**Background**

Music pupils and teachers need a steady beat for practice that can be seen and heard, without batteries or a phone. We want a mechanical pyramid metronome, wound by hand, with a bell that marks the bar. It stands on a piano or table and travels in a music bag.

**Goals**

- Beats from 40 to 208 a minute, marked in the usual steps: by 2 up to 60, 3 to 72, 4 to 120, 6 to 144 and 8 above.
- Each marked tempo true within 5 % through a whole winding.
- One winding lasts at least 20 minutes at 100 beats a minute, with the bell on or off.
- The beat is visible from the player's seat, and each beat clicks loudly enough to follow at the piano.
- The bell sounds on every 2nd, 3rd, 4th or 6th beat, or stays off, chosen with one control.
- Changing the tempo takes 1 to 3 N, and the setting stays put.

**Constraints**

- At most 240 mm high, 160 mm wide over the controls and 140 mm deep; the swinging arm may pass outside this.
- At most 450 g.
- The arm can be secured for carrying.
- Users wind past the end: the key must take 0.4 N m there without damage.
- Indoor use on a level surface. The owner does no servicing.
- 50,000 a year. It is a middle-priced product, so cost matters, but a cheap feel would lose sales.
- We assemble and adjust small instruments ourselves. Suppliers offer woodwork, turning, gear cutting, pressing, springs, moulding, casting, powder metal, cold heading, grinding, plating, printing and standard fasteners.

# The design

## A 40 beat in a 240 mm case

At 40 beats a minute a full swing takes 3 s. At 208 it takes 0.58 s.

| Beat keeper | At the brief's limits | Result |
|---|---|---|
| Plain pendulum | g(T/2π)² = 2.24 m long at 40 | About nine times too tall |
| Balance wheel and hairspring | (208/40)² = 27 times the stiffness from slow to fast | No regulator covers that, and no arm to watch |
| Pendulum with weights on both sides of the pivot | The upper weight nearly cancels the lower one | Chosen |

The fixed weight is 32 g, 32.5 mm below the pivot. A 7 g weight slides on a rod that reaches 139.5 mm above the pivot. Raising this weight adds inertia and takes away restoring moment, so the beat slows. The 39 ticks are placed from the finished masses. Each has its number printed above it in black, 1.4 mm high: at the slow end the ticks on one side stand only about 2.1 mm apart. The fixed weight slides 1 mm each way to take up casting scatter.

## Twenty minutes from one spring

The escape wheel has 12 teeth, so it gives 24 beats a turn. That number divides by 2, 3, 4 and 6, and the bell's cams can ride on the same shaft.

Twenty minutes at 100 is 2000 beats, or 83 wheel turns. One 98:14 gear step gives 168 beats for each barrel turn, so 12 turns are enough. Two such steps would need only 1.7 turns, but seven times the spring torque for the same tooth force, and another shaft with two bearings. One step wins.

The spring is 5 x 0.15 x 1950 mm. Its rate is 2πEbt³/12L = 0.91 N mm a turn. Fully wound it stands 24.5 turns from free, which gives 22 N mm; 13 turns later it gives about 10.

## Making the click

The wheel's top tooth moves toward the player, along the pendulum shaft. Two pallets on that shaft stand half a tooth pitch apart, 4.71 mm, with sloping lips 1.2 mm deep. A tooth rests on one flat face, slides down the lip to push the pendulum, and then a tooth lands on the other pallet. At full wind the tooth force is 22/7/18 = 0.17 N. It keeps the shaft's tip on a steel disc glued inside the front wall, so each landing sounds the wall. No separate clicker is needed.

## Five bell settings on one lever

A drum on the escape shaft carries four rings of cams. A lever carries the striker from ring to ring in 7.5° steps, with a fifth track left bare for off. Cams lift the striker while the wheel runs free, since the pendulum has no force to spare during its push. The hammer stands abreast of the lever's pivot, under the bell, so its gap stays nearly the same in every setting.

## A movement that can be adjusted in the open

The bearings could sit in the case, but then the pallets and the fixed weight are out of reach while it runs. Instead, one folded steel frame holds all six bearings and is screwed to the bottom. The case drops over it. The key unscrews and the knob pulls off to let the case lift.

A beech case with 6 mm walls would weigh about 220 g against 120 g for 2.2 mm ABS. That breaks the mass limit, and it has mitred corners to fit. The case is moulded and given a wood-coloured coat.

## Materials and processes at 50,000 a year

| Pieces | Material | Process and what it asks |
|---|---|---|
| Case, panel, scale, bottom, knob | ABS | Moulding: even walls, draft, openings reached by straight slides; the scale's numbers are printed on |
| Barrel, lid, escape wheel, drum | Acetal | Precision moulding: thin even sections, backlash in the teeth |
| Frame, selector lever | DC01 steel, 1.6 mm | Progressive die: holes clear of bends; arbor bearings and bush seats reamed after bending |
| Rod, pawl, striker, weight and detent springs | Hard 301 strip | Stamping: generous bend radii |
| Mainspring | Spring steel | Coiled strip with a hook at each end |
| Arbor, escape shaft | C10C steel | Cold heading: diameters that step down from the thickest section |
| Pendulum shaft | 420 steel | Hardened and ground to 1.52 mm |
| Pallet, ratchet | Sintered steel | Pressing along one axis; the pallet is then soaked with oil |
| Four bearing bushes | Sintered bronze | Pressing and sizing, then filling with clock oil |
| Rod hub, hammer | Brass | Heading, then staking |
| Both weights, key | Zinc | Die casting: draft, threads tapped afterwards |
| Bell, sound button | DC01 steel | One draw; a blanked disc |

Screws, nut, set screw, rivets, E-clips, spring washers and the bell post are bought.

## Order of assembly

1. Load the greased spring into the barrel, snap on the lid and insert the ratchet.
2. Press the four bushes into the frame and rivet the pawl to it. Fit the barrel, arbor and clip.
3. Push the drum onto the escape shaft, then the shaft through its bearing into the wheel.
4. Build the pendulum, slide its shaft through bearings and pallet, and fit the clip and set screw. Add the bell.
5. Screw selector and movement to the bottom, grease the gear, and oil pallets and bearings.
6. Run it open: even the beat at the pallet, trim the fixed weight at 40, and set the hammer about 0.9 mm from the bell.
7. Lower the case with its panel and scale, screw it from below, and add knob and key.

## Check against the brief

| Target | Verdict |
|---|---|
| 40 to 208, marked steps | Met: 39 ticks with printed numbers, and 39 notches in the rod; the model shows the ticks without the print |
| Within 5 % | To be tested: estimated -4.3 to +2.9 % while oiled; missed once dry, and by bell beats near the end of a winding |
| 20 minutes at 100 | To be tested: 13 turns x 168 / 100 = 22 minutes; the bell should still run at the 10 N mm left; missed once dry |
| Visible beat, audible click | Visible: met, the arm swings in front of the scale, and its tip sweeps about 170 mm at 37° each way. Loudness: to be tested |
| Bell on 2, 3, 4, 6 or off | Choice: met, five detented places, one knob. Sound from so light a blow: to be tested |
| Tempo change 1 to 3 N | Missed: the leaf spring flexes only 0.14 mm on leaving a notch, so it presses with about 0.3 N and the weight slides at about 0.4 N; the spring's 1.4° bend must grow until this is 1 to 3 N. Staying put: met at rest, as the weight itself pulls with only 0.07 N |
| Size | Met: 212 high, about 138 over key and knob in its widest setting, 119 deep |
| 450 g | Met: 380 g |
| Secured for carrying | Met: the rod's tip springs back about 22 mm into a catch under the cap |
| 0.4 N m at the key | To be tested: about 36 MPa in the pinion teeth and 66 MPa in the arbor's thread, but the pawl has little margin in bending and buckling; a stouter one must be worked out for the 400/7.4 = 54 N on its tip |
| No servicing | Missed once the oil dries; an aged movement must show how long the bushes and pallet hold it. The brief doesn't say how many years are wanted, so this must be asked; if the oil doesn't last that long, pallet and bearings must be changed for ones that run dry |
| Cost | Not costed: parts, tooling and assembly time must be priced at 50,000 a year. That painted ABS doesn't feel cheap isn't shown either; buyers must handle a sample |

The weak spot is friction. With everything dry, the 40 mark is estimated to run at about 31, and a winding to last 17 minutes, or 13 with the bell. That is too much to pay for plain reamed bearings, so the four of the pendulum and escape shafts have oil-filled sintered bronze bushes, and the sintered pallet is soaked with oil too. An aged movement must still prove 5 % and 20 minutes with the bell on; the bushes add cost. Near the end of a winding the bell makes the beat an estimated 4 to 6 % uneven, and up to 14 % at 40. Before release the striker must take less force to lift, worked out to keep each bell beat within 5 % at 10 N mm; the bell will be quieter. The model doesn't have this change yet: it still has the striker that takes too much force to lift. With very light friction the pendulum can touch the ends of its slot, 54 to 63° out, just after winding. Such knocks would upset the beat, so the swing at full wind must be worked out for the least friction, and the pallets' push cut if it gets that far. Nothing but the tight spring limits the hand on the key.

design.py (build123d, millimetres) builds the pieces and their assembly, and ends with product, the parts list, where each made piece names the folder of its shop programs. Its other words: bodies: what moves as one, the first standing still; joins: how the copies of a body hold; joints: a tree, each at 0 in the pose drawn; holds_by: the pair that keeps a setting, or hand, or load; stops: copies that meet at the end of a range; couples: gears, screws, belts and cables; followers: pushed along until they touch; springs: their two ends; order: each copy with the way it comes from, and how far; show: about six seconds of the product at work; bends: pressed aside as the other moves; limbs: a latch, tab or flap that bends as part of its piece; yearly: how many are made in a year; spec: the ratings, loads, sizes and flows of such a product; tolerances: datums, sizes and fits that matter, by piece. Part 1 of 2:

FILE: design.py
"""Wind-up pyramid metronome with bell: 40 to 208 beats a minute."""
from functools import cache
from math import acos, asin, atan, atan2, cos, degrees, pi, radians, sin, sqrt, tan

from build123d import *


BASE, TOP = 119, 35
Z_BASE, Z_LEDGE, Z_OPEN, Z_FASCIA, Z_EAVE, Z_APEX = 10, 72, 198, 201, 204, 212
SLOPE = (BASE - TOP) / 2 / (Z_EAVE - Z_BASE)
WALL, EDGE_R, DRAFT = 2.2, 0.8, 0.6
LIP_DEPTH, RIM_DEPTH, FACE_DEPTH = 10.2, 12.3, 15  # behind the plane of the apron
SEAT_DEPTH, SEAT, Z_SEAT = 14.3, 1.6, 184  # ribs that the panel lies on
LIP_OUT, LIP_IN = 4, 6.5  # inside the side faces
SLOT_FRONT, SLOT_REAR, SLOT_FRONT_Y, SLOT_REAR_Y = 58.5, 70, -42, -31.5
FIELD, FIELD_Y, SELECTOR_Z, SELECTOR_SLOT = (24.5, 12), 5.3, 24.7, (20.2, 4.4)
CASE_SCREWS = [(x, y) for x in (-53.4, 53.4) for y in (-32, 32)]
BOSS_D, PILOT_D = 6, 2.3  # for tapping screws 2.9
PLATE = 2
Z_FLOOR = Z_BASE + PLATE
BOTTOM, GATE_ROOM = 113.8, 0.6  # the rear edge stands back for its gate mark
FOOT_AT, FOOT_TOP, FOOT_SOLE = 46.2, 15, 8.5
FEET = [(-FOOT_AT, -FOOT_AT), (FOOT_AT, -FOOT_AT), (0, FOOT_AT)]  # the rear one

# Scale and rod catch
SCALE_W, SCALE_T, Z_SCALE = 19.2, 1, (74, 192.6)
SCALE_BAND, TICK_W, TICK_DEPTH = 4, 0.3, 0.2
SCALE_GATE = 60  # up its back
TEMPI = [*range(40, 60, 2), *range(60, 72, 3), *range(72, 120, 4), *range(120, 144, 6), *range(144, 209, 8)]
CATCH_GAP, CATCH_HOOK, CATCH_H = (-5.2, -1.2), 6, 4.5
CATCH_LIP = (0.8, 0.6)  # wide and high, on the hook's back

# Pendulum; its shaft is square to the rod, and the escape wheel holds its tip on the sound button
LEAN, ROD_Y = 4, -38.55
PIVOT_Z = 59
ROD_W, ROD_T, ROD_L = 3.6, 0.8, 139.5
PIP_AT, PIP_D, PIP_H = 135.6, 1.2, 0.48  # keeps the sliding weight on
NOTCH_L, NOTCH_W, NOTCH_DEPTH = 1.6, 0.6, 0.2  # one for each tempo, in the rod's back
EYE, ROD_TAIL, HUB_AF = 6, 9.2, 4
BOB_L, BOB, BOB_T, BOB_GUIDE, BOB_POCKET = 32.5, (28.5, 18), 5.9, 0.3, 2.6
TRIM = 1  # the fixed weight slides this far each way, which takes up 3 % in either weight
WEIGHT_W, WEIGHT_H, WEIGHT_SET = 15.4, 19.2, 160
WEIGHT_BACK, WEIGHT_EDGE, WEIGHT_CROWN, PLATING = -1.1, 2.5, 3.2, 0.012
RIB_AT, RIB_PITCH = 8.6, 1.9
STUDS, STUD_D, GRIP_SEAT, GRIP_T = [(-4.4, -3.5), (4.4, -3.5)], 1.6, -0.8, 0.25
STAFF_D, STAFF_TIP, STAFF_END = 1.5, 6.9, 47
END_PLAY = (1.2, 0.8)  # back to the hub, and forward to the clip when the case is off
BEARING_AT, BEARING_D, TAB_W, TAB_END = (5.2, 43), 1.6, 9, 3.8
BUTTON_D, BUTTON_T = 10, 1
SWING_STOP = 63  # at the ends of the ledge's slot

# Escapement: 12 teeth give 24 beats a turn; a light tooth force on a long ramp keeps the rubbing low
TEETH, WHEEL_R, TOOTH_H, WHEEL_T, WHEEL_AT = 12, 18, 3, 1.8, 28
PALLET_R, PALLET_T, PALLET_HUB, PALLET_LUG, PALLET_BORE, TOOTH_GAP = 4.6, 2.1, 4.4, 3.6, 1.55, 3
RAMP_W, RAMP_H, RAMP_LAND = 1.55, 1.2, 0.15
WHEEL_BEARINGS, WHEEL_AF, WHEEL_SEAT, DRUM_AF, DRUM_SEAT, PINION_X = (3.5, 2.5), 2.6, 6, 4, 10, (2.4, 10.2)
SHAFT_HEAD, DRUM_GAP = (6, 1.5), 0.3  # the drum is shut in between this head and the left cheek
FLOAT = 0.08  # on each side of the left cheek
TIGHT = 0.04  # of plastic pieces pushed on steel
HALF_PITCH = round(pi * WHEEL_R / TEETH, 2)
BEAT = 180 / TEETH

# Motor: 22 N mm fully wound, and 10 after 13 turns, or 22 minutes at 100 beats
MODULE, GEAR_Z, PINION_Z, SHIFT, BACKLASH = 0.5, 98, 14, 0.3, 0.1
ARBOR_Z, BARREL_X, BARREL_R, BARREL_WALL, BARREL_H, GEAR_W, RIM_R = 39.5, 5, 18, 1.6, 8, 4.5, 22.4
LID_R, LID_HUB, LATCH_R, LATCH_T, LATCH_W, LATCH_Z, BARB = 20.9, 3, 21.4, 1, 4, 1.5, 0.6
SPRING_T, SPRING_W, SPRING_COILS, FREE_COILS, HOOK_R, HOOK_SLOT, TANG = 0.15, 5, 27.5, 16.5, 0.95, 1.5, 5
CORE_R, CORE_X, CORE_LEAD, RATCHET_X, RATCHET_W = 4.5, 6.8, (0.6, 1.2), 17.3, 5.2
RATCHET_TEETH, RATCHET_R, RATCHET_ROOT = 16, 8.6, 7.4
PAWL_T, PAWL_W, PAWL_R, PAWL_LEAN = 0.4, 3.6, 2.4, 14
ARBOR_D, ARBOR_AF, ARBOR_SEAT, ARBOR_RUN, PIVOT_D = 5, 4.2, 9, 4, 3
PLAY, KEY_X, KEY_THREAD, CLIP_X = 0.1, 41, 7.5, 4.2

# Frame
SHEET, CHEEK_L, CHEEK_R, FRAME_Y = 1.6, -13, 22.8, (-18, 28)
FRAME_SCREWS, COLLAR_H = [(-3.5, -11), (-3.5, 21), (9, -11)], 1.3
BUSH_WALL, BUSH_FIT = 1.2, 0.02  # oil-filled bronze, pressed into seats reamed this much smaller

# Bell and selector
LEVER_AT, LEVER_Z, LEVER_HUB, SPIGOT_D = (-30, 14), 14, 13, 7
STEP, DETENT_R, DETENT_T, DETENT_PEG = 7.5, 24, 0.6, 11
BARS = [(6, 1), (4, 1), (3, 0), (2, 0)]  # beats to a bar and first cam of each ring
DRUM_R, DRUM_WALL, CAM_H, CAM_DWELL, CAM_ARC = 11, 1.5, 1.4, 7, 13
CAM_TOP, CAM_ROUND = 10, 1.8  # degrees from a cam's drop to its shoulder, and the shoulder's radius
STRIKER_T, STRIKER_R, STRIKER_ROOT, STRIKER_RISE, STRIKER_L, WAIST = 0.2, 1.3, 42, 12, 45.5, (1.5, 10)
NOSE_W, NOSE_GAP, NOSE_DRAG, STOP_AT = 2.6, 0.3, 0.9, 22  # the nose goes 0.9 along with the cam that lifts it
STRIKER_RIVETS = [(-2.6, -46.2), (2.6, -46.2)]
HAMMER_X, HAMMER_D, HAMMER_H, HAMMER_ROUND, HAMMER_SHANK = -7.5, 6, 5, 2.4, 2.4
HAMMER_GAP, HAMMER_SAG = 0.9, 0.6  # to the bell at rest, where weight and preload hold the hammer below the straight arm
BELL_D, BELL_H, BELL_T, BELL_ROUND, BELL_HOLE, BELL_POST = 34, 15, 0.8, 9, 3.2, 12
KNOB_X, KNOB_Y, KNOB, STEM, STEM_END = -58.7, -1.5, (8.2, 12.2, 3), (5.8, 3.9), -48.5
TONGUE_W, TONGUE_END, RISER_X, RISER_W, CRUSH, CRUSH_R = 3.6, -53.5, -40, 7, 0.1, 0.5
WASHER, SCREW_HEAD = 0.5, 5.6  # DIN 137 and ISO 7045, M3


def half(z):
    """Half the case's width at a height."""
    return BASE / 2 - SLOPE * (z - Z_BASE)


def polar(r, angle):
    return r * cos(radians(angle)), r * sin(radians(angle))


def turned(corners, angle):
    c, s = polar(1, angle)
    return [(x * c - y * s, x * s + y * c, *r) for x, y, *r in corners]


def mirrored(corners):
    """A right half, and its image on the left."""
    return corners + [(-x, y, *r) for x, y, *r in reversed(corners)]


def by_staff(along, up):
    """(y, z) of a point given along the pendulum shaft and up the rod."""
    y, z = turned([(along, up)], -LEAN)[0]
    return ROD_Y + y, PIVOT_Z + z


def across(x, y, z):
    """The place of a piece whose axis runs from left to right."""
    return Location(Plane.YZ.shift_origin((0, y, z)).offset(x))


def outline(corners, mode=Mode.ADD):
    """Sketches a polygon from corners (x, y) or (x, y, radius)."""
    face = Polygon(*[c[:2] for c in corners], align=None, mode=Mode.PRIVATE).face()
    for x, y, *r in corners:
        if r:
            face = face.fillet_2d(r[0], [face.vertices().sort_by_distance((x, y, 0))[0]])
    add(face if face.normal_at().Z > 0 else -face, mode=mode)


def lathed(profile, mode=Mode.ADD):
    """Revolves corners (r, z) about z."""
    with BuildSketch(Plane.XZ) as section:
        outline(profile)
    revolve(section.sketch, Axis.Z, mode=mode)


def hexagon(af, z0, z1, mode=Mode.ADD, **more):
    """A six-sided prism on z."""
    with BuildSketch(Plane.XY.offset(z0)) as section:
        RegularPolygon(af / 2, 6, major_radius=False)
    extrude(section.sketch, z1 - z0, mode=mode, **more)


def allowance(angle, radius, t):
    return radians(abs(angle)) * (radius + k_factor(radius, t) * t)


def k_factor(radius, t):
    return 0.38 if radius <= t else 0.43 if radius <= 3 * t else 0.5


def bend(start, heading, width, angle, radius, t):
    """A bend that begins at start, in the flat, and leads toward heading."""
    middle = Vector(start) + Vector(polar(allowance(angle, radius, t) / 2, heading))
    side = Vector(polar(width / 2, heading + 90))
    return {"from": tuple(middle + side)[:2], "to": tuple(middle - side)[:2], "angle": angle, "radius": radius, "k": k_factor(radius, t)}


def fold(sheet, t, bends):
    """Folds a flat piece; each flange lies to the left of its bend line."""
    for b in bends:
        line, zone = Vector(b["to"]) - Vector(b["from"]), allowance(b["angle"], b["radius"], t)
        on = Location(Plane(Vector(b["from"]), x_dir=line, z_dir=(0, 0, 1))) * Pos(0, -zone / 2)
        parts = (sheet - on * Pos(-0.01, 0, -1) * Solid.make_box(line.length + 0.02, zone, t + 2)).solids()
        flange = min(parts, key=lambda s: s.distance_to((on * Pos(line.length / 2, zone, t / 2)).position))
        axis = Axis((0, 0, t + b["radius"]), (1, 0, 0)) if b["angle"] > 0 else Axis((0, 0, -b["radius"]), (-1, 0, 0))
        arc = Solid.revolve(Face(Wire.make_polygon([(0, 0, 0), (line.length, 0, 0), (line.length, 0, t), (0, 0, t)])), abs(b["angle"]), axis)
        raised = (Pos(0, -zone) * on.inverse() * flange).rotate(axis, abs(b["angle"]))
        sheet = (on * arc).fuse(on * raised, *[s for s in parts if s is not flange], tol=1e-4)
    return sheet


def gear(teeth, shift, phase):
    """Sketches involute teeth, 20 degrees, with one tooth at the angle phase."""
    pitch, pressure = MODULE * teeth / 2, radians(20)
    base, root, tip = pitch * cos(pressure), pitch - MODULE * (1.25 - shift), pitch + MODULE * (1 + shift)
    thick = (pi / 2 + 2 * shift * tan(pressure) - BACKLASH / 2 / MODULE) / teeth + tan(pressure) - pressure
    flank = [(r, degrees(thick - tan(a := acos(min(base / r, 1))) + a)) for r in (root, pitch, tip)]
    rim = []
    for k in range(teeth):
        at = phase + k * 360 / teeth
        rise, fall = ([polar(r, at + way * a) for r, a in flank] for way in (-1, 1))
        rim += [Edge.make_three_point_arc(*rise), Edge.make_line(rise[-1], fall[-1]), Edge.make_three_point_arc(*fall[::-1]), Edge.make_line(fall[0], polar(root, at + 360 / teeth - flank[0][1]))]
    add(Face(Wire(rim)))


# Places that follow from the sizes
TILT = degrees(atan(SLOPE))
FOOT_TAPER = degrees(atan((FOOT_TOP - FOOT_SOLE) / 2 / Z_BASE))
SWING = Pos(0, ROD_Y, PIVOT_Z) * Rot(90 - LEAN, 0, 0)  # y up the rod, z out of the front
WHEEL_Y, WHEEL_Z = by_staff(WHEEL_AT, -WHEEL_R - TOOTH_GAP)
MESH = degrees(asin((ARBOR_Z - WHEEL_Z) / (MODULE * (GEAR_Z + PINION_Z) / 2)))
ARBOR_Y = WHEEL_Y + polar(MODULE * (GEAR_Z + PINION_Z) / 2, MESH)[0]
ON_RAMP = RAMP_H * (RAMP_W - WHEEL_T / 2) / (RAMP_W - RAMP_LAND) - 0.02  # at mid swing a tooth is this far down the first pallet's ramp
TOOTH_AT = 90 - LEAN - degrees(asin((HALF_PITCH / 2 - ON_RAMP) / WHEEL_R))
NOSE_ARM = (LEVER_AT[1] - WHEEL_Y) / cos(radians(STEP))
OFF = STEP * (len(BARS) + 1) / 2
RING_X = [LEVER_AT[0] + NOSE_ARM * sin(radians(OFF - STEP * (k - 0.5))) for k in range(len(BARS) + 2)]  # edges of the five tracks
DRUM_PARTING = RING_X[3]
LEVER = Pos(*LEVER_AT, LEVER_Z)
SELECT = STEP * len(BARS)
SECTOR = (82, 98 + SELECT)
STRIKER = LEVER * Rot(0, 0, OFF) * Pos(0, -STRIKER_ROOT, SHEET)
LEAF = Pos(0, 0, STRIKER_R + STRIKER_T) * Rot(STRIKER_RISE, 0, 0) * Pos(0, -allowance(STRIKER_RISE, STRIKER_R, STRIKER_T), -STRIKER_R - STRIKER_T)  # from the flat to the rising leaf
HAMMER = STRIKER * LEAF * Pos(HAMMER_X, STRIKER_L)
STOP_SCREW = Pos((STRIKER * LEAF * Pos(HAMMER_X, STOP_AT, STRIKER_T) * Rot(-STRIKER_RISE, 0, 0) * Pos(0, -SCREW_HEAD / 2)).position)
# The hammer stands abreast of the lever's pivot and right under the bell, so its gap is the same in all four settings
HAMMER_TOP = LEVER * Rot(0, 0, -OFF) * LEVER.inverse() * HAMMER * Pos(0, HAMMER_D / 2 - HAMMER_ROUND, STRIKER_T + HAMMER_H - HAMMER_ROUND)
BELL_Y, BELL_Z = HAMMER_TOP.position.Y, HAMMER_TOP.position.Z + HAMMER_ROUND - HAMMER_SAG + HAMMER_GAP + BELL_D / 2
PALLET = SWING * Pos(0, 0, -WHEEL_AT - HALF_PITCH / 2) * Rot(0, 180, 0)
PALLET_L = HALF_PITCH + PALLET_T
STAFF_CLIP = BEARING_AT[1] + SHEET + END_PLAY[1]
Z_BUTTON = by_staff(-STAFF_TIP, 0)[1]
BUTTON = Pos(0, WALL - half(Z_BUTTON + SLOPE), Z_BUTTON + SLOPE) * Rot(-90 - TILT, 0, 0)
SCALE = Pos(0, FACE_DEPTH - half(Z_SCALE[0]), Z_SCALE[0]) * Rot(90 - TILT, 0, 0)
PAWL_RISE = ARBOR_Z - Z_FLOOR - SHEET
PAWL = Pos(RATCHET_X + 0.2 + PAWL_W / 2, ARBOR_Y - RATCHET_ROOT - PAWL_RISE * tan(radians(PAWL_LEAN)) - (PAWL_R + PAWL_T) * tan(radians(45 - PAWL_LEAN / 2)), Z_FLOOR + SHEET)
PAWL_RIVETS = [(-1.5, -3.8), (-1.5, -9.4)]
PAWL_HOLES = [(PAWL.position.X + x, PAWL.position.Y + y) for x, y in PAWL_RIVETS]


@cache
def pyramid(inset=0.0, z0=Z_BASE):
    """The case's body, or the room inside it."""
    roof = (Z_APEX - Z_EAVE) / (TOP / 2)
    apex = Z_APEX - inset * sqrt(1 + roof**2)
    eave = (apex - roof * (half(0) - inset)) / (1 - roof * SLOPE)
    with BuildPart() as p:
        with BuildSketch(Plane.XZ) as side:
            outline([(0, apex), *reversed(mirrored([(half(eave) - inset, eave), (half(z0) - inset, z0)]))])
        prism = extrude(amount=BASE, both=True)
        add(prism.rotate(Axis.Z, 90), mode=Mode.INTERSECT)
    return p.part


@cache
def opening(depth):
    """All that lies in front of a depth, between the ledge and the cap's underside."""
    cap = (Z_FASCIA - Z_OPEN) / (half(Z_FASCIA) + RIM_DEPTH - half(Z_OPEN))
    top = Z_OPEN - cap * (depth - RIM_DEPTH) / (1 + cap * SLOPE)
    foot = Z_LEDGE + depth * tan(radians(DRAFT))
    with BuildPart() as p:
        with BuildSketch(Plane.YZ):
            outline([(-half(Z_LEDGE) - 50, Z_LEDGE - 50 * tan(radians(DRAFT))), (depth - half(foot), foot), (depth - half(top), top), (-half(Z_LEDGE) - 50, Z_FASCIA + cap * (half(Z_LEDGE) + 50 - half(Z_FASCIA)))])
        extrude(amount=BASE, both=True)
    return p.part


def leaning(section, z0, z1):
    """A bar up the front; section(z) gives its corners as (x, depth)."""
    return Solid.make_loft([Wire.make_polygon([(x, depth - half(z), z) for x, depth in section(z)]) for z in (z0, z1)], ruled=True)


def make_case():
    back = SEAT_DEPTH + SEAT
    with BuildPart() as p:
        add(pyramid())
        fillet(p.edges().filter_by(lambda e: e.center().Z > Z_BASE + 1), EDGE_R)
        add(pyramid(WALL, 0), mode=Mode.SUBTRACT)
        # ledge, with the slot for the rod
        with BuildSketch(Plane.XY.offset(Z_LEDGE - PLATE)):
            outline(mirrored([(BASE / 2, -BASE / 2), (BASE / 2, back - half(Z_LEDGE - PLATE)), (SLOT_REAR / 2, back - half(Z_LEDGE - PLATE)), (SLOT_REAR / 2, SLOT_REAR_Y), (SLOT_FRONT / 2, SLOT_FRONT_Y)]))
        ledge = extrude(amount=PLATE + 1, mode=Mode.PRIVATE)
        add((ledge & pyramid(1)) - opening(back + 1))
        add(opening(RIM_DEPTH), mode=Mode.SUBTRACT)
        for way in (-1, 1):
            add(leaning(lambda z: [(way * (half(z) - inset), depth) for inset, depth in ((1, SEAT_DEPTH), (WALL + SEAT, SEAT_DEPTH), (WALL + SEAT + 0.05, back), (1, back))], Z_LEDGE, Z_SEAT))
        # seat of the sound button
        with BuildSketch(Plane(BUTTON)):
            Rectangle(BUTTON_D + 3, 11.5, align=(Align.CENTER, Align.MAX))
            Circle(BUTTON_D / 2 + PLAY, mode=Mode.SUBTRACT)
        extrude(amount=0.6)
        # screw bosses, and a rib that stands on the rear foot
        with BuildSketch(Plane.XY.offset(Z_FLOOR)):
            for x, y in CASE_SCREWS:
                with Locations((x, y)):
                    Circle(BOSS_D / 2)
                    Rectangle(BOSS_D, BOSS_D, align=(Align.MIN if x > 0 else Align.MAX, Align.CENTER))
            with Locations((0, FOOT_AT + FOOT_TOP / 2 - 1)):
                Rectangle(1.2, BOSS_D, align=(Align.CENTER, Align.MIN))
        bosses = extrude(amount=40, taper=-DRAFT, mode=Mode.PRIVATE)
        add(bosses & pyramid(1))
        with BuildSketch(Plane.XY.offset(Z_FLOOR)), Locations(CASE_SCREWS):
            Circle(PILOT_D / 2)
        pilots = extrude(amount=19, taper=DRAFT, mode=Mode.PRIVATE)
        add(pilots & pyramid(WALL - 0.2), mode=Mode.SUBTRACT)
        # selector field and slot
        with BuildSketch(Plane((-half(SELECTOR_Z), FIELD_Y, SELECTOR_Z), x_dir=(0, 1, 0), z_dir=(1, 0, -SLOPE))):
            RectangleRounded(*FIELD, 2)
        extrude(amount=0.4, taper=20, mode=Mode.SUBTRACT)
        with BuildSketch(Plane.YZ), Locations((FIELD_Y, SELECTOR_Z)):
            RectangleRounded(*SELECTOR_SLOT, 0.6)
        extrude(amount=-BASE, mode=Mode.SUBTRACT)
        # hole for the key
        with BuildSketch(Plane.YZ), Locations((ARBOR_Y, ARBOR_Z)):
            Circle(4.25)
        extrude(amount=BASE, mode=Mode.SUBTRACT)
    return p.part


def up_slope(z):
    """From the scale's foot to a height, along the panel."""
    return (z - Z_SCALE[0]) / cos(radians(TILT))


def on_panel(x0, x1, z0, z1, proud, sunk):
    """A block that stands proud of the panel's face, drafted toward the front."""
    corners = lambda inset: ((x0 + inset, z0 + inset), (x1 - inset, z0 + inset), (x1 - inset, z1 - inset), (x0 + inset, z1 - inset))
    ends = ((sunk, 0), (-proud, (proud + sunk) * tan(radians(1))))
    return Solid.make_loft([Wire.make_polygon([(x, FACE_DEPTH + depth - half(z), z) for x, z in corners(inset)]) for depth, inset in ends], ruled=True)


def catch_window():
    """For carrying, the rod's tip is sprung in through the gap, under the lip and into the pocket behind the hook. The lug beside it is hollow."""
    lip, z0, z1, back = CATCH_GAP[1] + CATCH_LIP[0], Z_SCALE[1] - 0.2, Z_SCALE[1] + 3, CATCH_H - 1.4
    passage = on_panel(CATCH_GAP[1] - 0.3, lip + 1, z0, z1, back - CATCH_LIP[1], 4)
    pocket = on_panel(lip - 0.1, lip + ROD_W + 0.6, z0, z1, back, 4)
    hollow = on_panel(CATCH_GAP[0] - 6.2, CATCH_GAP[0] - 1.2, Z_SCALE[1] + 1.4, Z_SCALE[1] + 3.3, CATCH_H - 2, 4)
    return Part() + [passage, pocket, hollow]

def make_panel():
    back, draft, top = FACE_DEPTH + PLATE, 0.08, Z_OPEN - 0.8

    def section(z):
        rim = [(WALL + 0.15 + draft, RIM_DEPTH), (LIP_OUT, RIM_DEPTH), (LIP_OUT + draft, LIP_DEPTH), (LIP_IN - draft, LIP_DEPTH), (LIP_IN + draft, FACE_DEPTH)]
        seat = [(LIP_OUT + 0.3, back), (LIP_OUT + 0.3 - draft, SEAT_DEPTH), (WALL + 0.15, SEAT_DEPTH)]
        return mirrored([(half(z) - inset, depth) for inset, depth in seat + rim])

    seam, z0, z1 = SCALE_W / 2 + 1, Z_LEDGE + 1.5, Z_SCALE[1] - 9
    with BuildPart() as p:
        add(leaning(section, Z_LEDGE, Z_OPEN))
        # header, and the catch for the rod's tip
        reach = half(top) - LIP_IN + 1
        add(on_panel(-reach, reach, top - 1.3, Z_OPEN, CATCH_H, 1))
        for x0, x1 in ((-reach + 0.2, CATCH_GAP[0]), (CATCH_GAP[1], CATCH_GAP[1] + CATCH_HOOK)):
            add(on_panel(x0, x1, Z_SCALE[1] + 0.2, top - 0.5, CATCH_H - 0.3, 0.5))
        add(catch_window(), mode=Mode.SUBTRACT)
        # drafted foot and top
        with BuildSketch(Plane.YZ):
            outline([(-60, Z_LEDGE + 0.7), (-30, Z_LEDGE + 0.2), (0, Z_LEDGE + 0.7), (0, top - 1), (-4, top), (-60, top - 1)])
        extrude(amount=BASE, both=True, mode=Mode.INTERSECT)
        # skirt behind the rod's slot
        with BuildSketch(Plane.XZ.offset(half(Z_LEDGE) - FACE_DEPTH - 0.15)), Locations((0, Z_LEDGE + 0.5)):
            Rectangle(SLOT_REAR - 4, 4, align=(Align.CENTER, Align.MAX))
        extrude(amount=-PLATE)
        # ribs beside the scale, and a groove round each field
        with BuildSketch(Plane(SCALE)), GridLocations(SCALE_W + 1.1, 0, 2, 1):
            Rectangle(0.9, up_slope(z1), align=(Align.CENTER, Align.MIN))
        extrude(amount=0.8, dir=(0, -1, 0))
        with BuildSketch(Plane(SCALE)):
            outline([(seam, up_slope(z0)), *[(half(z) - LIP_IN - 0.5, up_slope(z)) for z in (z0, z1)], (seam, up_slope(z1))])
            offset(amount=-0.6, mode=Mode.SUBTRACT)
            mirror(about=Plane.YZ)
        extrude(amount=0.4, dir=(0, 1, 0), mode=Mode.SUBTRACT)
        # room for the scale's gate mark
        with BuildSketch(Plane(SCALE)), Locations((0, SCALE_GATE)):
            Circle(2)
        extrude(amount=0.7, dir=(0, 1, 0), mode=Mode.SUBTRACT)
        # slits at the foot
        with BuildSketch(Plane.XZ):
            with Locations((0, z0 + 0.4)), GridLocations(32, 0, 2, 1):
                Rectangle(5.5, 1)
            with Locations((0, Z_LEDGE + 0.8)), GridLocations(SCALE_W, 0, 2, 1):
                Rectangle(1, 2)
        extrude(amount=BASE, mode=Mode.SUBTRACT)
    return p.part

def make_scale():
    length = up_slope(Z_SCALE[1])
    ticks = [up_slope(by_staff(0, weight_place(bpm))[1]) - SCALE_T * SLOPE for bpm in TEMPI]
    with BuildPart() as p:
        with BuildSketch():
            Rectangle(SCALE_W, length, align=(Align.CENTER, Align.MIN))
            with Locations((sum(CATCH_GAP) / 2, length)):
                Rectangle(3.4, 2.8, align=(Align.CENTER, Align.MIN))
        extrude(amount=SCALE_T, taper=1)
        # ticks, left and right in turn, off two long lines
        with BuildSketch(Plane.XY.offset(SCALE_T)):
            with Locations([((SCALE_W + SCALE_BAND) / 4 * (1 if k % 2 else -1), y) for k, y in enumerate(ticks)]):
                Rectangle((SCALE_W - SCALE_BAND) / 2, TICK_W)
            with Locations((0, ticks[-1])), GridLocations(SCALE_BAND, 0, 2, 1):
                Rectangle(TICK_W, length - 1 - ticks[-1], align=(Align.CENTER, Align.MIN))
        extrude(amount=-TICK_DEPTH, mode=Mode.SUBTRACT)
    return p.part


def make_bottom():
    with BuildPart() as p:
        with Locations((0, -GATE_ROOM / 2, Z_BASE)):
            Box(BOTTOM, BOTTOM - GATE_ROOM, PLATE, align=(Align.CENTER, Align.CENTER, Align.MIN))
        add(pyramid(WALL + 0.2), mode=Mode.INTERSECT)
        # hollow feet
        with BuildSketch(Plane.XY.offset(Z_BASE)), Locations(FEET):
            RectangleRounded(FOOT_TOP, FOOT_TOP, 5.2)
        extrude(amount=-Z_BASE, taper=FOOT_TAPER)
        fillet(p.edges().group_by(Axis.Z)[0], 1.5)
        with BuildSketch(Plane.XY.offset(Z_FLOOR)), Locations(FEET):
            RectangleRounded(FOOT_TOP - 2.8, FOOT_TOP - 2.8, 3.8)
        extrude(amount=-Z_BASE, taper=FOOT_TAPER, mode=Mode.SUBTRACT)
        # selector: pivot, slideways and the detent's peg
        x, y = LEVER_AT
        seat = LEVER_Z + SHEET + 0.15 - Z_FLOOR
        with Locations((x, y, Z_FLOOR)):
            Cylinder(SPIGOT_D / 2 - PLAY, seat, align=(Align.CENTER, Align.CENTER, Align.MIN))
            with Locations((-DETENT_PEG, 0)):
                Cylinder(2, seat, align=(Align.CENTER, Align.CENTER, Align.MIN))
                Cylinder(1.2, seat + 1.5, align=(Align.CENTER, Align.CENTER, Align.MIN))
        with BuildSketch(Plane.XY.offset(Z_FLOOR)), Locations((x, y)):
            Circle(LEVER_HUB / 2 - 0.3)
            Circle(LEVER_HUB / 2 - 1.6, mode=Mode.SUBTRACT)
            with Locations((0, DETENT_R + 2), (0, -STRIKER_ROOT + 4)):
                Rectangle(26, 1.2)
        extrude(amount=LEVER_Z - Z_FLOOR)
        with BuildSketch(Plane.XY.offset(Z_BASE)), Locations((x, y)):
            Circle(BOSS_D / 2)
        extrude(amount=-4.5, taper=1)
        with BuildSketch(Plane.XY.offset(Z_FLOOR + seat)), Locations((x, y)):
            Circle(PILOT_D / 2)
        extrude(amount=-12, taper=DRAFT, mode=Mode.SUBTRACT)
        # holes for the screws, and room for the pawl's rivets
        with BuildSketch(Plane.XY.offset(Z_BASE)):
            with Locations(CASE_SCREWS + FRAME_SCREWS):
                Circle(1.7)
            with Locations(PAWL_HOLES):
                Circle(2.2)
        extrude(amount=PLATE, mode=Mode.SUBTRACT)
    return p.part


# Frame: the flat of a U, with two bearing tabs on its left cheek
def on_cheek(way, y, z, *r):
    """Where a point (y, z) of the left (-1) or right (1) cheek lies in the flat."""
    start = (CHEEK_R if way > 0 else CHEEK_L) - way * SHEET
    return start + way * (allowance(90, SHEET, SHEET) + z - Z_FLOOR - 2 * SHEET), y, *r


def by_tab(along, up, *r):
    return on_cheek(-1, *by_staff(along, up), *r)


TAB_ROOT = [at + 2 * SHEET for at in BEARING_AT]
TAB_HOLE = [at - allowance(90, SHEET, SHEET) + CHEEK_L + SHEET for at in TAB_ROOT]
TAB_TIP = [at - TAB_END for at in TAB_HOLE]
FRAME_FLAT = [
    on_cheek(1, FRAME_Y[0], WHEEL_Z + 6, 3), on_cheek(1, ARBOR_Y, ARBOR_Z + 8, 6), on_cheek(1, FRAME_Y[1], ARBOR_Z + 3, 6),
    on_cheek(-1, FRAME_Y[1], BELL_Z + 4, 5), by_tab(TAB_ROOT[1] + 10, TAB_W / 2, 5),
    by_tab(TAB_TIP[1], TAB_W / 2, 2), by_tab(TAB_TIP[1], -TAB_W / 2, 2), by_tab(TAB_ROOT[1] + 2, -TAB_W / 2, 0.8), by_tab(TAB_ROOT[1] + 2, -TAB_W / 2 - 2, 0.8),
    by_tab(TAB_TIP[1] - 3, -TAB_W / 2 - 2, 1.5), by_tab(TAB_TIP[1] - 3, TAB_W / 2, 1.5),
    by_tab(TAB_TIP[0], TAB_W / 2, 2), by_tab(TAB_TIP[0], -TAB_W / 2, 2), by_tab(TAB_ROOT[0] + 3, -TAB_W / 2, 1),
    on_cheek(-1, FRAME_Y[0] - 9, WHEEL_Z, 8), on_cheek(-1, FRAME_Y[0], Z_FLOOR + 8, 3)]
FRAME_BENDS = [
    *[bend(by_tab(at, 0), -90 - LEAN, TAB_W, 90, SHEET, SHEET) for at in TAB_ROOT],
    bend((CHEEK_L + SHEET, sum(FRAME_Y) / 2), 180, FRAME_Y[1] - FRAME_Y[0], 90, SHEET, SHEET),
    bend((CHEEK_R - SHEET, sum(FRAME_Y) / 2), 0, FRAME_Y[1] - FRAME_Y[0], 90, SHEET, SHEET)]
BUSH_SEAT = 2 * BUSH_WALL - BUSH_FIT  # added to a bush's bore
FRAME_BEARINGS = [*[(on_cheek(way, WHEEL_Y, WHEEL_Z), d + BUSH_SEAT) for way, d in zip((-1, 1), WHEEL_BEARINGS)], (on_cheek(-1, ARBOR_Y, ARBOR_Z), PIVOT_D), (on_cheek(1, ARBOR_Y, ARBOR_Z), ARBOR_D), *[(by_tab(at, 0), BEARING_D + BUSH_SEAT) for at in TAB_HOLE]]
FRAME_HOLES = [(on_cheek(-1, BELL_Y, BELL_Z), 4.2), *[(at, 2.1) for at in PAWL_HOLES]]  # 4.2: seat of a self-clinching standoff M3


def blanked(corners, t, holes=()):
    """A flat piece with round holes."""
    with BuildPart() as p:
        with BuildSketch():
            outline(corners)
            for at, d in holes:
                with Locations(at):
                    Circle(d / 2, mode=Mode.SUBTRACT)
        extrude(amount=t)
    return p.part


def collars(places):
    """Drawn collars in the sheet, tapped M3."""
    with Locations(places):
        Cylinder((3 + SHEET) / 2, SHEET + COLLAR_H, align=(Align.CENTER, Align.CENTER, Align.MIN))
        Cylinder(1.5, SHEET + COLLAR_H, align=(Align.CENTER, Align.CENTER, Align.MIN), mode=Mode.SUBTRACT)


def make_frame():
    with BuildPart() as p:
        add(fold(blanked(FRAME_FLAT, SHEET, FRAME_BEARINGS + FRAME_HOLES), SHEET, FRAME_BENDS))
        collars(FRAME_SCREWS)
    return p.part


def make_bush(bore):
    """Lies flush with both faces of the frame's sheet."""
    r = bore / 2 + BUSH_WALL
    with BuildPart() as p:
        lathed([(bore / 2, 0), (r - 0.2, 0), (r, 0.2), (r, SHEET - 0.2), (r - 0.2, SHEET), (bore / 2, SHEET)])
    return p.part


# Motor
ARBOR_HEX = (RATCHET_X + RATCHET_W - ARBOR_SEAT, RATCHET_X + RATCHET_W)


def arbor_profile(seat, thread_d=4, groove_d=3.2):
    """Left pivot, clip groove (DIN 6799 3.2), barrel run, the ratchet's seat, right journal, M4 for the key."""
    pivot, run, journal = (PIVOT_D - PLAY) / 2, ARBOR_RUN / 2, (ARBOR_D - PLAY) / 2
    left, (start, shoulder), end = CHEEK_L - SHEET - 1, ARBOR_HEX, KEY_X + KEY_THREAD
    groove = [(run, CLIP_X - 0.05), (groove_d / 2, CLIP_X - 0.05), (groove_d / 2, CLIP_X + 0.6), (run, CLIP_X + 0.6)] if groove_d else []
    return [(0, left), (pivot - 0.3, left), (pivot, left + 0.3), (pivot, CHEEK_L + 0.2), (run, CHEEK_L + 0.2), *groove, (run, start - 0.5), (seat, start), (seat, shoulder), (journal, shoulder),
            (journal, KEY_X), (1.77, KEY_X), (1.77, KEY_X + 0.8), (thread_d / 2, KEY_X + 0.8), (thread_d / 2, end), (0, end)]


def make_arbor():
    """Its hexagon slides into the ratchet, and the clip behind the barrel keeps it there."""
    with BuildPart() as p:
        lathed(arbor_profile(ARBOR_AF / 2 - 0.02))
        hexagon(ARBOR_AF, *ARBOR_HEX)
    return p.part


def hook_corner(centre_r):
    """Where the inner hook's bend is centred, beside a slot along +x."""
    y = HOOK_SLOT / 2 + HOOK_R - SPRING_T / 2 - 0.05
    return sqrt(centre_r**2 - y**2), y


COIL_IN, COIL_OUT = CORE_R + 0.05 + SPRING_T / 2, BARREL_R - 0.05 - SPRING_T / 2
HOOK_AT = hook_corner(COIL_IN - HOOK_R)
HOOK_TURN = degrees(atan2(HOOK_AT[1], HOOK_AT[0]))
HOOK_START = (ARBOR_AF / 2 + 0.2, HOOK_AT[1] - HOOK_R)
HALF_COILS, SPRING_X = int(2 * SPRING_COILS), BARREL_X + BARREL_WALL + 0.2
SPIRAL = [(90 + HOOK_TURN, HOOK_R), *[(180 - HOOK_TURN * (k == 0), COIL_IN + (COIL_OUT - COIL_IN) * k / (HALF_COILS - 1)) for k in range(HALF_COILS)], (-180, HOOK_R)]  # angle, radius


def make_mainspring():
    """Part wound. The inner turn grips the core and hooks into its slot; the outer end doubles back between the barrel's wall and a rib."""
    with BuildPart() as p:
        with BuildSketch():
            with BuildLine():
                path = Line(HOOK_START, (HOOK_AT[0], HOOK_START[1]))
                for angle, radius in SPIRAL:
                    path = JernArc(path @ 1, path % 1, radius, angle)
                Line(path @ 1, path @ 1 + path % 1 * TANG)
            trace(line_width=SPRING_T)
        extrude(amount=SPRING_W)
    return p.part


def make_barrel():
    outer = BARREL_R + BARREL_WALL
    with BuildPart() as p:
        with BuildSketch():
            gear(GEAR_Z, -SHIFT, MESH + 180 + 180 / GEAR_Z)
        extrude(amount=GEAR_W)
        # the gear is cored out to its rim, but for two pads at the latches
        with BuildSketch(Plane.XY.offset(BARREL_WALL)):
            Circle(RIM_R)
            Rectangle(LATCH_W + 3, 3 * RIM_R, mode=Mode.SUBTRACT)
            Circle(BARREL_R + 0.5)
        extrude(amount=GEAR_W, mode=Mode.SUBTRACT)
        # wall, slit for the spring's outer hook
        with BuildSketch(Plane.XY.offset(BARREL_WALL)):
            Circle(outer)
            Circle(BARREL_R, mode=Mode.SUBTRACT)
        extrude(amount=BARREL_H - BARREL_WALL, taper=DRAFT)
        with BuildSketch(Plane.XY.offset(BARREL_WALL)):
            outline([(-outer - 1, TANG + 0.5), (0.05 - outer, TANG + 0.5), (0.05 - outer, -0.75, 0.74), (-BARREL_R, -0.75, 0.74), (-BARREL_R, 0.3), (1 - BARREL_R, 0.3), (1 - BARREL_R, -0.75 - HOOK_SLOT), (-outer - 1, -0.75 - HOOK_SLOT)])
        extrude(amount=BARREL_H, taper=-DRAFT, mode=Mode.SUBTRACT)
        # rib behind the hook's tang, so that it can't open
        with BuildSketch(Plane.XY.offset(BARREL_WALL)), Locations((-outer - 1.05, -1)):
            Rectangle(1.9, TANG + 1, align=(Align.MAX, Align.MIN))
        extrude(amount=SPRING_W + 0.4, taper=DRAFT)
        Cylinder(ARBOR_RUN / 2 + PLAY, 2 * BARREL_H, mode=Mode.SUBTRACT)
        # stepped windows for the lid's latches
        for z, r in ((GEAR_W, LATCH_R), (LATCH_Z, LATCH_R + BARB)):
            with BuildSketch():
                Circle(r + PLAY)
                Circle(outer + PLAY, mode=Mode.SUBTRACT)
                Rectangle(LATCH_W + 2 * PLAY, 3 * r, mode=Mode.INTERSECT)
            extrude(amount=z, mode=Mode.SUBTRACT)
    return p.part


CATCH_Z = LATCH_Z - BARREL_H - 0.2


def make_lid():
    """Its spigot lies in the barrel's mouth, its hub runs on the core, and two feet latch into the floor."""
    tip = -BARREL_H
    with BuildPart() as p:
        lathed([(LID_R - LATCH_T, 0), (LID_R, 0), (LATCH_R, CATCH_Z), (LATCH_R + BARB, CATCH_Z), (LATCH_R + BARB, CATCH_Z - 0.2), (LATCH_R - PLAY, tip), (LATCH_R - LATCH_T + PLAY, tip)])
        with BuildSketch():
            Rectangle(LATCH_W, 3 * LATCH_R)
        extrude(amount=tip - 1, taper=1, mode=Mode.INTERSECT)
        lathed([(CORE_R + PLAY, -0.95), (BARREL_R - 0.4, -0.95), (BARREL_R - PLAY, -0.7), (BARREL_R - PLAY, 0), (LID_R, 0), (LID_R, 1), (CORE_R + 1.6, 1), (CORE_R + 1.4, LID_HUB), (CORE_R + PLAY, LID_HUB)])
    return p.part


RATCHET_BORE = RegularPolygon((ARBOR_AF + PLAY) / 2, 6, major_radius=False, rotation=30)


def make_ratchet():
    """Ratchet wheel with the slotted core that takes the spring's inner hook; the core's tapered end opens the inner turn."""
    core, pitch = RATCHET_X - CORE_X, 360 / RATCHET_TEETH
    with BuildPart() as p:
        with BuildSketch() as hub:
            Circle(CORE_R)
            Rectangle(2 * CORE_R, HOOK_SLOT, align=(Align.MIN, Align.CENTER), mode=Mode.SUBTRACT)
            fillet(hub.vertices().group_by(Axis.X)[-1], HOOK_R - 0.15)
        extrude(amount=core)
        lathed([(CORE_R - CORE_LEAD[0], 0), (2 * CORE_R, 0), (CORE_R + CORE_LEAD[0], 2 * CORE_LEAD[1])], Mode.SUBTRACT)
        with BuildSketch(Plane.XY.offset(core)):
            tooth = [polar(RATCHET_R, -2), (RATCHET_R, 0), (RATCHET_ROOT, 0, 0.1)]
            outline([corner for k in range(RATCHET_TEETH) for corner in turned(tooth, k * pitch)])
        extrude(amount=RATCHET_W)
        with BuildSketch():
            add(RATCHET_BORE)
        extrude(amount=core + RATCHET_W, mode=Mode.SUBTRACT)
    return p.part


PAWL_L = allowance(90 - PAWL_LEAN, PAWL_R, PAWL_T) + (PAWL_RISE - 0.05 - PAWL_T - PAWL_R * (1 - sin(radians(PAWL_LEAN)))) / cos(radians(PAWL_LEAN))
PAWL_FLAT = [(-PAWL_W / 2 - 3, -12.5, 1), (PAWL_W / 2, -12.5, 1), (PAWL_W / 2, PAWL_L, 0.3), (-PAWL_W / 2, PAWL_L, 0.3), (-PAWL_W / 2, -0.6, 0.4), (-PAWL_W / 2 - 3, -0.6, 1)]
PAWL_BENDS = [bend((0, 0), 90, PAWL_W, 90 - PAWL_LEAN, PAWL_R, PAWL_T)]


def make_pawl():
    return fold(blanked(PAWL_FLAT, PAWL_T, [(at, 2.1) for at in PAWL_RIVETS]), PAWL_T, PAWL_BENDS)


KEY_STEM, KEY_WING, KEY_TAP, KEY_DRILL = 17, (22, 13, 2.6), 8.6, 10.5


def make_key(tapped=True):
    with BuildPart() as p:
        lathed([(0, 0), (2.9, 0), (3.5, 0.6), (3.5, KEY_DRILL + 0.5), (2.6, KEY_DRILL + 2.5), (2.6, KEY_STEM + 1), (1, KEY_STEM + 5), (0, KEY_STEM + 5.2)])
        with BuildSketch(Plane.XZ), Locations((0, KEY_STEM + KEY_WING[1] / 2)):
            RectangleRounded(*KEY_WING[:2], 6)
        extrude(amount=KEY_WING[2] / 2, taper=10, both=True)
        if tapped:
            lathed([(0, 0), (2, 0), (2, KEY_TAP), (1.65, KEY_TAP), (1.65, KEY_DRILL), (0, KEY_DRILL + 1)], Mode.SUBTRACT)
    return p.part


# Escapement
JOURNAL = (CHEEK_L - SHEET - FLOAT, CHEEK_L + FLOAT)
DRUM_HEX, WHEEL_HEX = (JOURNAL[0] - DRUM_SEAT, JOURNAL[0]), (JOURNAL[1], JOURNAL[1] + WHEEL_SEAT)


def escape_shaft_profile(drum, wheel):
    """Head, the drum's seat, left journal, the wheel's seat, right pivot."""
    (journal, pivot), end = [(d - PLAY) / 2 for d in WHEEL_BEARINGS], CHEEK_R + SHEET + 1
    head = (DRUM_HEX[0] - SHAFT_HEAD[1], DRUM_HEX[0])
    return [(0, head[0]), *[(r, z) for r, span in ((SHAFT_HEAD[0] / 2, head), (drum, DRUM_HEX), (journal, JOURNAL), (wheel, WHEEL_HEX)) for z in span], (pivot, WHEEL_HEX[1] + 0.3), (pivot, end - 0.3), (pivot - 0.3, end), (0, end)]


def make_escape_shaft():
    """Its two hexagons time the drum's cams to the wheel's teeth, whichever way round these go on; a knurl holds the wheel on its shoulder."""
    with BuildPart() as p:
        lathed(escape_shaft_profile(DRUM_AF / 2 - 0.02, WHEEL_AF / 2 - 0.02))
        hexagon(DRUM_AF, *DRUM_HEX)
        hexagon(WHEEL_AF, *WHEEL_HEX)
    return p.part


def make_escape_wheel():
    """Escape wheel and pinion in one. The hub seats on the journal's shoulder, which centres the teeth under the pendulum shaft."""
    root, bore = WHEEL_R - TOOTH_H, (WHEEL_BEARINGS[1] - PLAY - TIGHT) / 2
    tooth = [(root - 0.3, -0.58), (WHEEL_R, 0), (WHEEL_R - 0.03, -0.8), (WHEEL_R - 1.6, -2.05), (root - 1, -4.6)]
    with BuildPart() as p:
        with BuildSketch():
            Circle(root)
            for k in range(TEETH):
                outline(turned(tooth, TOOTH_AT + 2 * BEAT * k))
        extrude(amount=WHEEL_T / 2, both=True)
        with BuildSketch(Plane.XY.offset(PINION_X[0])):
            gear(PINION_Z, SHIFT, MESH)
        extrude(amount=PINION_X[1] - PINION_X[0])
        lathed([(0, JOURNAL[1]), (2.6, JOURNAL[1]), (3, 0), (4.7, 0), (4.4, PINION_X[0]), (0, PINION_X[0])])
        hexagon(WHEEL_AF - TIGHT, *WHEEL_HEX, Mode.SUBTRACT)
        lathed([(0, WHEEL_HEX[1]), (bore + 0.08, WHEEL_HEX[1]), (bore, WHEEL_T / 2), (bore + 0.09, PINION_X[1]), (0, PINION_X[1])], Mode.SUBTRACT)
    return p.part

def cams():
    """(angle of the drop, from x, to x) of each cam; rings that share a beat share one cam.
    A cam lifts the nose while the wheel runs free before the bell's beat, dwells through the impulse, and lets go as the wheel runs free again."""
    drop = 270 + degrees(NOSE_DRAG / (DRUM_R + CAM_H) + ON_RAMP / WHEEL_R) - CAM_DWELL
    rings = [[k for k, (bar, first) in enumerate(BARS, 1) if beat % bar == first] for beat in range(2 * TEETH)]
    return [(drop - beat * BEAT, RING_X[max(on) + 1], RING_X[min(on)]) for beat, on in enumerate(rings) if on]


def make_drum():
    """It is pushed on over the pivot, up to the shaft's head. Each cam flattens as the striker's force grows, so a run-down spring still lifts it."""
    right, left, end, hub = RING_X[0], RING_X[-1], DRUM_HEX[0], DRUM_HEX[1] - DRUM_GAP
    with BuildPart() as p:
        lathed([(0, hub), (3.6, hub), (3.75, right), (DRUM_R - 0.11, right), (DRUM_R, DRUM_PARTING), (DRUM_R - 0.07, left), (DRUM_R - DRUM_WALL + 0.1, left), (DRUM_R - DRUM_WALL - 0.1, right - DRUM_WALL), (3.7, right - DRUM_WALL), (3.6, end), (0, end)])
        hexagon(DRUM_AF - TIGHT, *DRUM_HEX, Mode.SUBTRACT)
        for angle, x0, x1 in cams():
            widest = min(max(DRUM_PARTING, x0), x1)
            with BuildSketch(Plane.XY.offset(widest)) as cam:
                outline([(*polar(DRUM_R + h, angle + a), *r) for h, a, *r in ((-0.5, 0), (CAM_H, 0), (CAM_H, CAM_TOP, CAM_ROUND), (0.1, CAM_ARC), (-0.5, CAM_ARC))])
            for face in (x for x in (x0, x1) if x != widest):
                extrude(cam.sketch, face - widest, taper=DRAFT)
    return p.part


PALLET_SCREW = Pos(0, PALLET_LUG, -PALLET_L / 2) * Rot(-90, 0, 0)
PALLET_TAP, PALLET_DRILL = 3.1, 3.8  # M2


def make_pallet(bore=PALLET_BORE, tapped=True):
    """Two quarter discs, half a tooth pitch apart and on opposite sides; each has a ramp on its upright edge.
    It slides on the shaft, and a set screw fixes it where the beat is even."""
    with BuildPart() as p:
        for way, face in ((1, 0), (-1, -HALF_PITCH)):
            with BuildSketch(Plane.XY.offset(face)):
                Circle(PALLET_R)
                with Locations((way * PALLET_R / 2, -PALLET_R / 2)):
                    Rectangle(PALLET_R, PALLET_R, mode=Mode.INTERSECT)
            extrude(amount=-PALLET_T)
            with BuildSketch(Plane.XZ):
                outline([(0, face), (0, face - RAMP_H), (way * RAMP_LAND, face - RAMP_H), (way * RAMP_W, face)])
            extrude(amount=PALLET_R, mode=Mode.SUBTRACT)
        with BuildSketch():
            Circle(PALLET_HUB / 2)
            outline(mirrored([(PALLET_HUB / 2, 0), (PALLET_HUB / 2, PALLET_LUG, 0.8)]))
        extrude(amount=-PALLET_L)
        Cylinder(bore / 2, 3 * PALLET_L, mode=Mode.SUBTRACT)
        if tapped:
            with Locations(PALLET_SCREW):
                Cylinder(1, 2 * PALLET_TAP, mode=Mode.SUBTRACT)
                Cylinder(0.8, 2 * PALLET_DRILL, mode=Mode.SUBTRACT)
    return p.part


# Pendulum
STAFF_PROFILE = [(0, -STAFF_END), (STAFF_D / 2 - 0.25, -STAFF_END), (STAFF_D / 2 + 0.01, 0.5 - STAFF_END), (STAFF_D / 2 + 0.01, STAFF_TIP - 1.2), (0.3, STAFF_TIP), (0, STAFF_TIP)]

STAFF_GROOVE = (1.2, -STAFF_CLIP - 0.3, -STAFF_CLIP + 0.05)  # DIN 6799 1.2


def make_staff():
    d, z0, z1 = STAFF_GROOVE
    with BuildPart() as p:
        lathed(STAFF_PROFILE)
        lathed([(d / 2, z0), (d, z0), (d, z1), (d / 2, z1)], Mode.SUBTRACT)
    return p.part


HUB_D, HUB_HEAD, HUB_BACK = 7, (5.6, 0.5), END_PLAY[0] - BEARING_AT[0]


def make_hub(staked=True):
    with BuildPart() as p:
        with BuildSketch(Plane.XY.offset(HUB_BACK)):
            Circle(HUB_D / 2)
        extrude(amount=-ROD_T / 2 - HUB_BACK)
        hexagon(HUB_AF, -ROD_T / 2, ROD_T / 2 + (0 if staked else 2 * HUB_HEAD[1]))
        if staked:
            with BuildSketch(Plane.XY.offset(ROD_T / 2)):
                Circle(HUB_HEAD[0] / 2)
            extrude(amount=HUB_HEAD[1])
        Cylinder(STAFF_D / 2, 20, mode=Mode.SUBTRACT)
    return p.part


ROD_FLAT = mirrored([(ROD_TAIL / 2, -BOB_L - TRIM - ROD_TAIL / 2, 2), (ROD_TAIL / 2, EYE, 1.5), (ROD_W / 2, EYE, 0.4), (ROD_W / 2, ROD_L, 1.4)])
ROD_HEX = [polar((HUB_AF + 0.04) / sqrt(3), 60 * k) for k in range(6)]
TRIM_SLOT = 3.2


@cache
def make_rod(notched=True):
    with BuildPart() as p:
        with BuildSketch():
            outline(ROD_FLAT)
            outline(ROD_HEX, Mode.SUBTRACT)
            with Locations((0, -BOB_L)):
                SlotCenterToCenter(2 * TRIM, TRIM_SLOT, rotation=90, mode=Mode.SUBTRACT)
        extrude(amount=ROD_T)
        for z, mode in ((ROD_T, Mode.ADD), (0, Mode.SUBTRACT)):
            with Locations((0, PIP_AT, z)):
                Cylinder(PIP_D / 2, PIP_H, align=(Align.CENTER, Align.CENTER, Align.MIN), mode=mode)
        if notched:
            with BuildSketch(Plane.YZ):
                with Locations([(weight_place(bpm) - GRIP_AT, 0) for bpm in TEMPI]):
                    Trapezoid(NOTCH_W, NOTCH_DEPTH, 45, align=(Align.CENTER, Align.MIN))
            extrude(amount=NOTCH_L / 2, both=True, mode=Mode.SUBTRACT)
    return p.part


BOB_GRIP = ROD_T / 2 - BOB_GUIDE + BOB_T - BOB_POCKET


@cache
def make_bob():
    """One half of the fixed weight: a channel guides it on the rod, and a pocket takes the screw's head or the nut."""
    with BuildPart() as p:
        with BuildSketch():
            SlotOverall(*BOB)
        extrude(amount=BOB_T, taper=1.5)
        fillet(p.edges().group_by(Axis.Z)[-1], 0.8)
        Box(ROD_TAIL + 2 * PLAY, 2 * BOB[1], 2 * BOB_GUIDE, mode=Mode.SUBTRACT)
        hexagon(SCREW_HEAD + PLAY, BOB_T - BOB_POCKET, BOB_T, Mode.SUBTRACT, taper=-2)
        lathed([(0, 0), (1.55, 0), (1.75, BOB_T), (0, BOB_T)], Mode.SUBTRACT)
    return p.part


@cache
def make_weight(staked=True):
    """Origin: the top edge, in the rod's middle plane."""
    rise = WEIGHT_CROWN - WEIGHT_EDGE
    crown = ((WEIGHT_W / 2) ** 2 + rise**2) / (2 * rise)
    with BuildPart() as p:
        with Locations(Pos(0, 0, WEIGHT_CROWN - crown) * Rot(90, 0, 0)):
            Cylinder(crown, 3 * WEIGHT_H)
            with Locations([(0, 0, RIB_AT + k * RIB_PITCH) for k in (-1, 0, 1)]):
                Torus(crown - 0.35, 0.8)
        with BuildSketch(Plane.XY.offset(WEIGHT_BACK)):
            outline(mirrored([(WEIGHT_W / 2, -WEIGHT_H, WEIGHT_W / 2 - 0.05), (WEIGHT_W / 2, 0, 0.6)]))
        extrude(amount=6, taper=1.5, mode=Mode.INTERSECT)
        # channel for the rod; seat and studs for the leaf spring
        with BuildSketch(Plane.XZ):
            outline(mirrored([(ROD_W / 2 + 0.16, WEIGHT_BACK), (ROD_W / 2 + PLAY, ROD_T / 2)]))
        extrude(amount=WEIGHT_H, mode=Mode.SUBTRACT)
        with BuildSketch(Plane.XY.offset(WEIGHT_BACK)), Locations((0, STUDS[0][1])):
            RectangleRounded(GRIP_BAR[0] + 0.4, GRIP_BAR[1] + 0.8, 0.8)
        extrude(amount=GRIP_SEAT - WEIGHT_BACK, mode=Mode.SUBTRACT)
        with Locations([(x, y, GRIP_SEAT) for x, y in STUDS]):
            Cylinder(STUD_D / 2, GRIP_T + (0 if staked else 1.45), align=(Align.CENTER, Align.CENTER, Align.MAX))
            if staked:
                with Locations((0, 0, -GRIP_T)):
                    Cylinder(0.75 * STUD_D, 0.65, align=(Align.CENTER, Align.CENTER, Align.MAX))
    return p.part


GRIP_W, GRIP_BAR, GRIP_ROOT, GRIP_AT, GRIP_LEAN, GRIP_DIMPLE = 3.4, (12.6, 4.2), 6.8, 16.5, 1.4, (0.3, 0.3)
GRIP_FLAT = mirrored([(GRIP_W / 2, -GRIP_AT - 1.5, 0.6), *[(x / 2, STUDS[0][1] + y / 2, r) for x, y, r in ((GRIP_W, -GRIP_BAR[1], 0.5), (GRIP_BAR[0], -GRIP_BAR[1], 1), (*GRIP_BAR, 1))]])
GRIP_HOLES = [(at, STUD_D + 0.1) for at in STUDS]
GRIP_BENDS = [bend((0, -GRIP_ROOT), -90, GRIP_W, GRIP_LEAN, 4 * GRIP_T, GRIP_T)]


@cache
def make_grip():
    """Leaf spring behind the sliding weight; its dimple clicks into the rod's notches."""
    d, h = GRIP_DIMPLE
    with BuildPart() as p:
        add(blanked(GRIP_FLAT, GRIP_T, GRIP_HOLES))
        for z, mode in ((GRIP_T, Mode.ADD), (0, Mode.SUBTRACT)):
            with Locations((0, -GRIP_AT, z)):
                Cone(d / 2 + h, d / 2, h, align=(Align.CENTER, Align.CENTER, Align.MIN), mode=mode)
    return fold(p.part, GRIP_T, GRIP_BENDS)


def make_button():
    with BuildPart() as p:
        Cylinder(BUTTON_D / 2, BUTTON_T, align=(Align.CENTER, Align.CENTER, Align.MIN))
    return p.part


@cache
def pendulum_sums():
    """Mass, moment and inertia about z: of the rod with the fixed weight, and of the sliding weight with its plating and spring."""
    def sums(*pieces):
        rows = [(s.volume * rho, s.center().Y + y, s.matrix_of_inertia[2][2] * rho) for s, rho, y in pieces]
        return sum(m for m, _, _ in rows), sum(m * y for m, y, _ in rows), sum(i + m * y * y for m, y, i in rows)

    steel, zinc, nickel, weight = 7.85e-3, 6.7e-3, 8.9e-3, make_weight()
    plated = zinc + nickel * PLATING * weight.area / weight.volume
    fixed = sums((make_rod(notched=False), steel, 0), (make_bob(), 2 * zinc, -BOB_L), (make_screw(10), steel, -BOB_L), (make_nut(), steel, -BOB_L))
    return fixed, sums((weight, plated, 0), (make_grip(), steel, 0))


def weight_place(bpm):
    """How far up the rod the sliding weight's top edge stands for a tempo."""
    (_, moment, inertia), (mass, offset_, own) = pendulum_sums()
    free = 1.023 * bpm + 1.1  # a swing of about 37 degrees and the oiled pallets' drag slow the beat
    length = 9810 * cos(radians(LEAN)) / (pi * free / 60) ** 2  # of the simple pendulum with this beat
    b, c = 2 * offset_ + length * mass, inertia + own + length * (moment + offset_)
    return (sqrt(b * b - 4 * mass * c) - b) / (2 * mass)


# Bell
def bell_profile(inset):
    r = BELL_D / 2 - inset
    return [(0, inset), (r - 0.6, inset, BELL_ROUND - inset), (r + 0.15, BELL_H), (0, BELL_H)]


def make_bell():
    with BuildPart() as p:
        lathed(bell_profile(0))
        lathed(bell_profile(BELL_T), Mode.SUBTRACT)
        Cylinder(BELL_HOLE / 2, 4 * BELL_T, mode=Mode.SUBTRACT)
    return p.part


KNOB_ARM, JOG = KNOB_Y - LEVER_AT[1], SELECTOR_Z - SHEET / 2 - LEVER_Z
RISER = RISER_X - LEVER_AT[0] + 2 * SHEET
RISER_TOP = RISER - allowance(90, SHEET, SHEET) - (JOG - 3 * SHEET)
LEVER_TIP = RISER_TOP - allowance(90, SHEET, SHEET) + (TONGUE_END - RISER_X + SHEET)
DETENT_HOLES = [polar(DETENT_R, 90 + STEP * k) for k in range(len(BARS) + 1)]
LEVER_HOLES = [((0, 0), SPIGOT_D), *[(at, 1.6) for at in DETENT_HOLES], *[(at, 2.1) for at in turned(STRIKER_RIVETS, OFF)]]
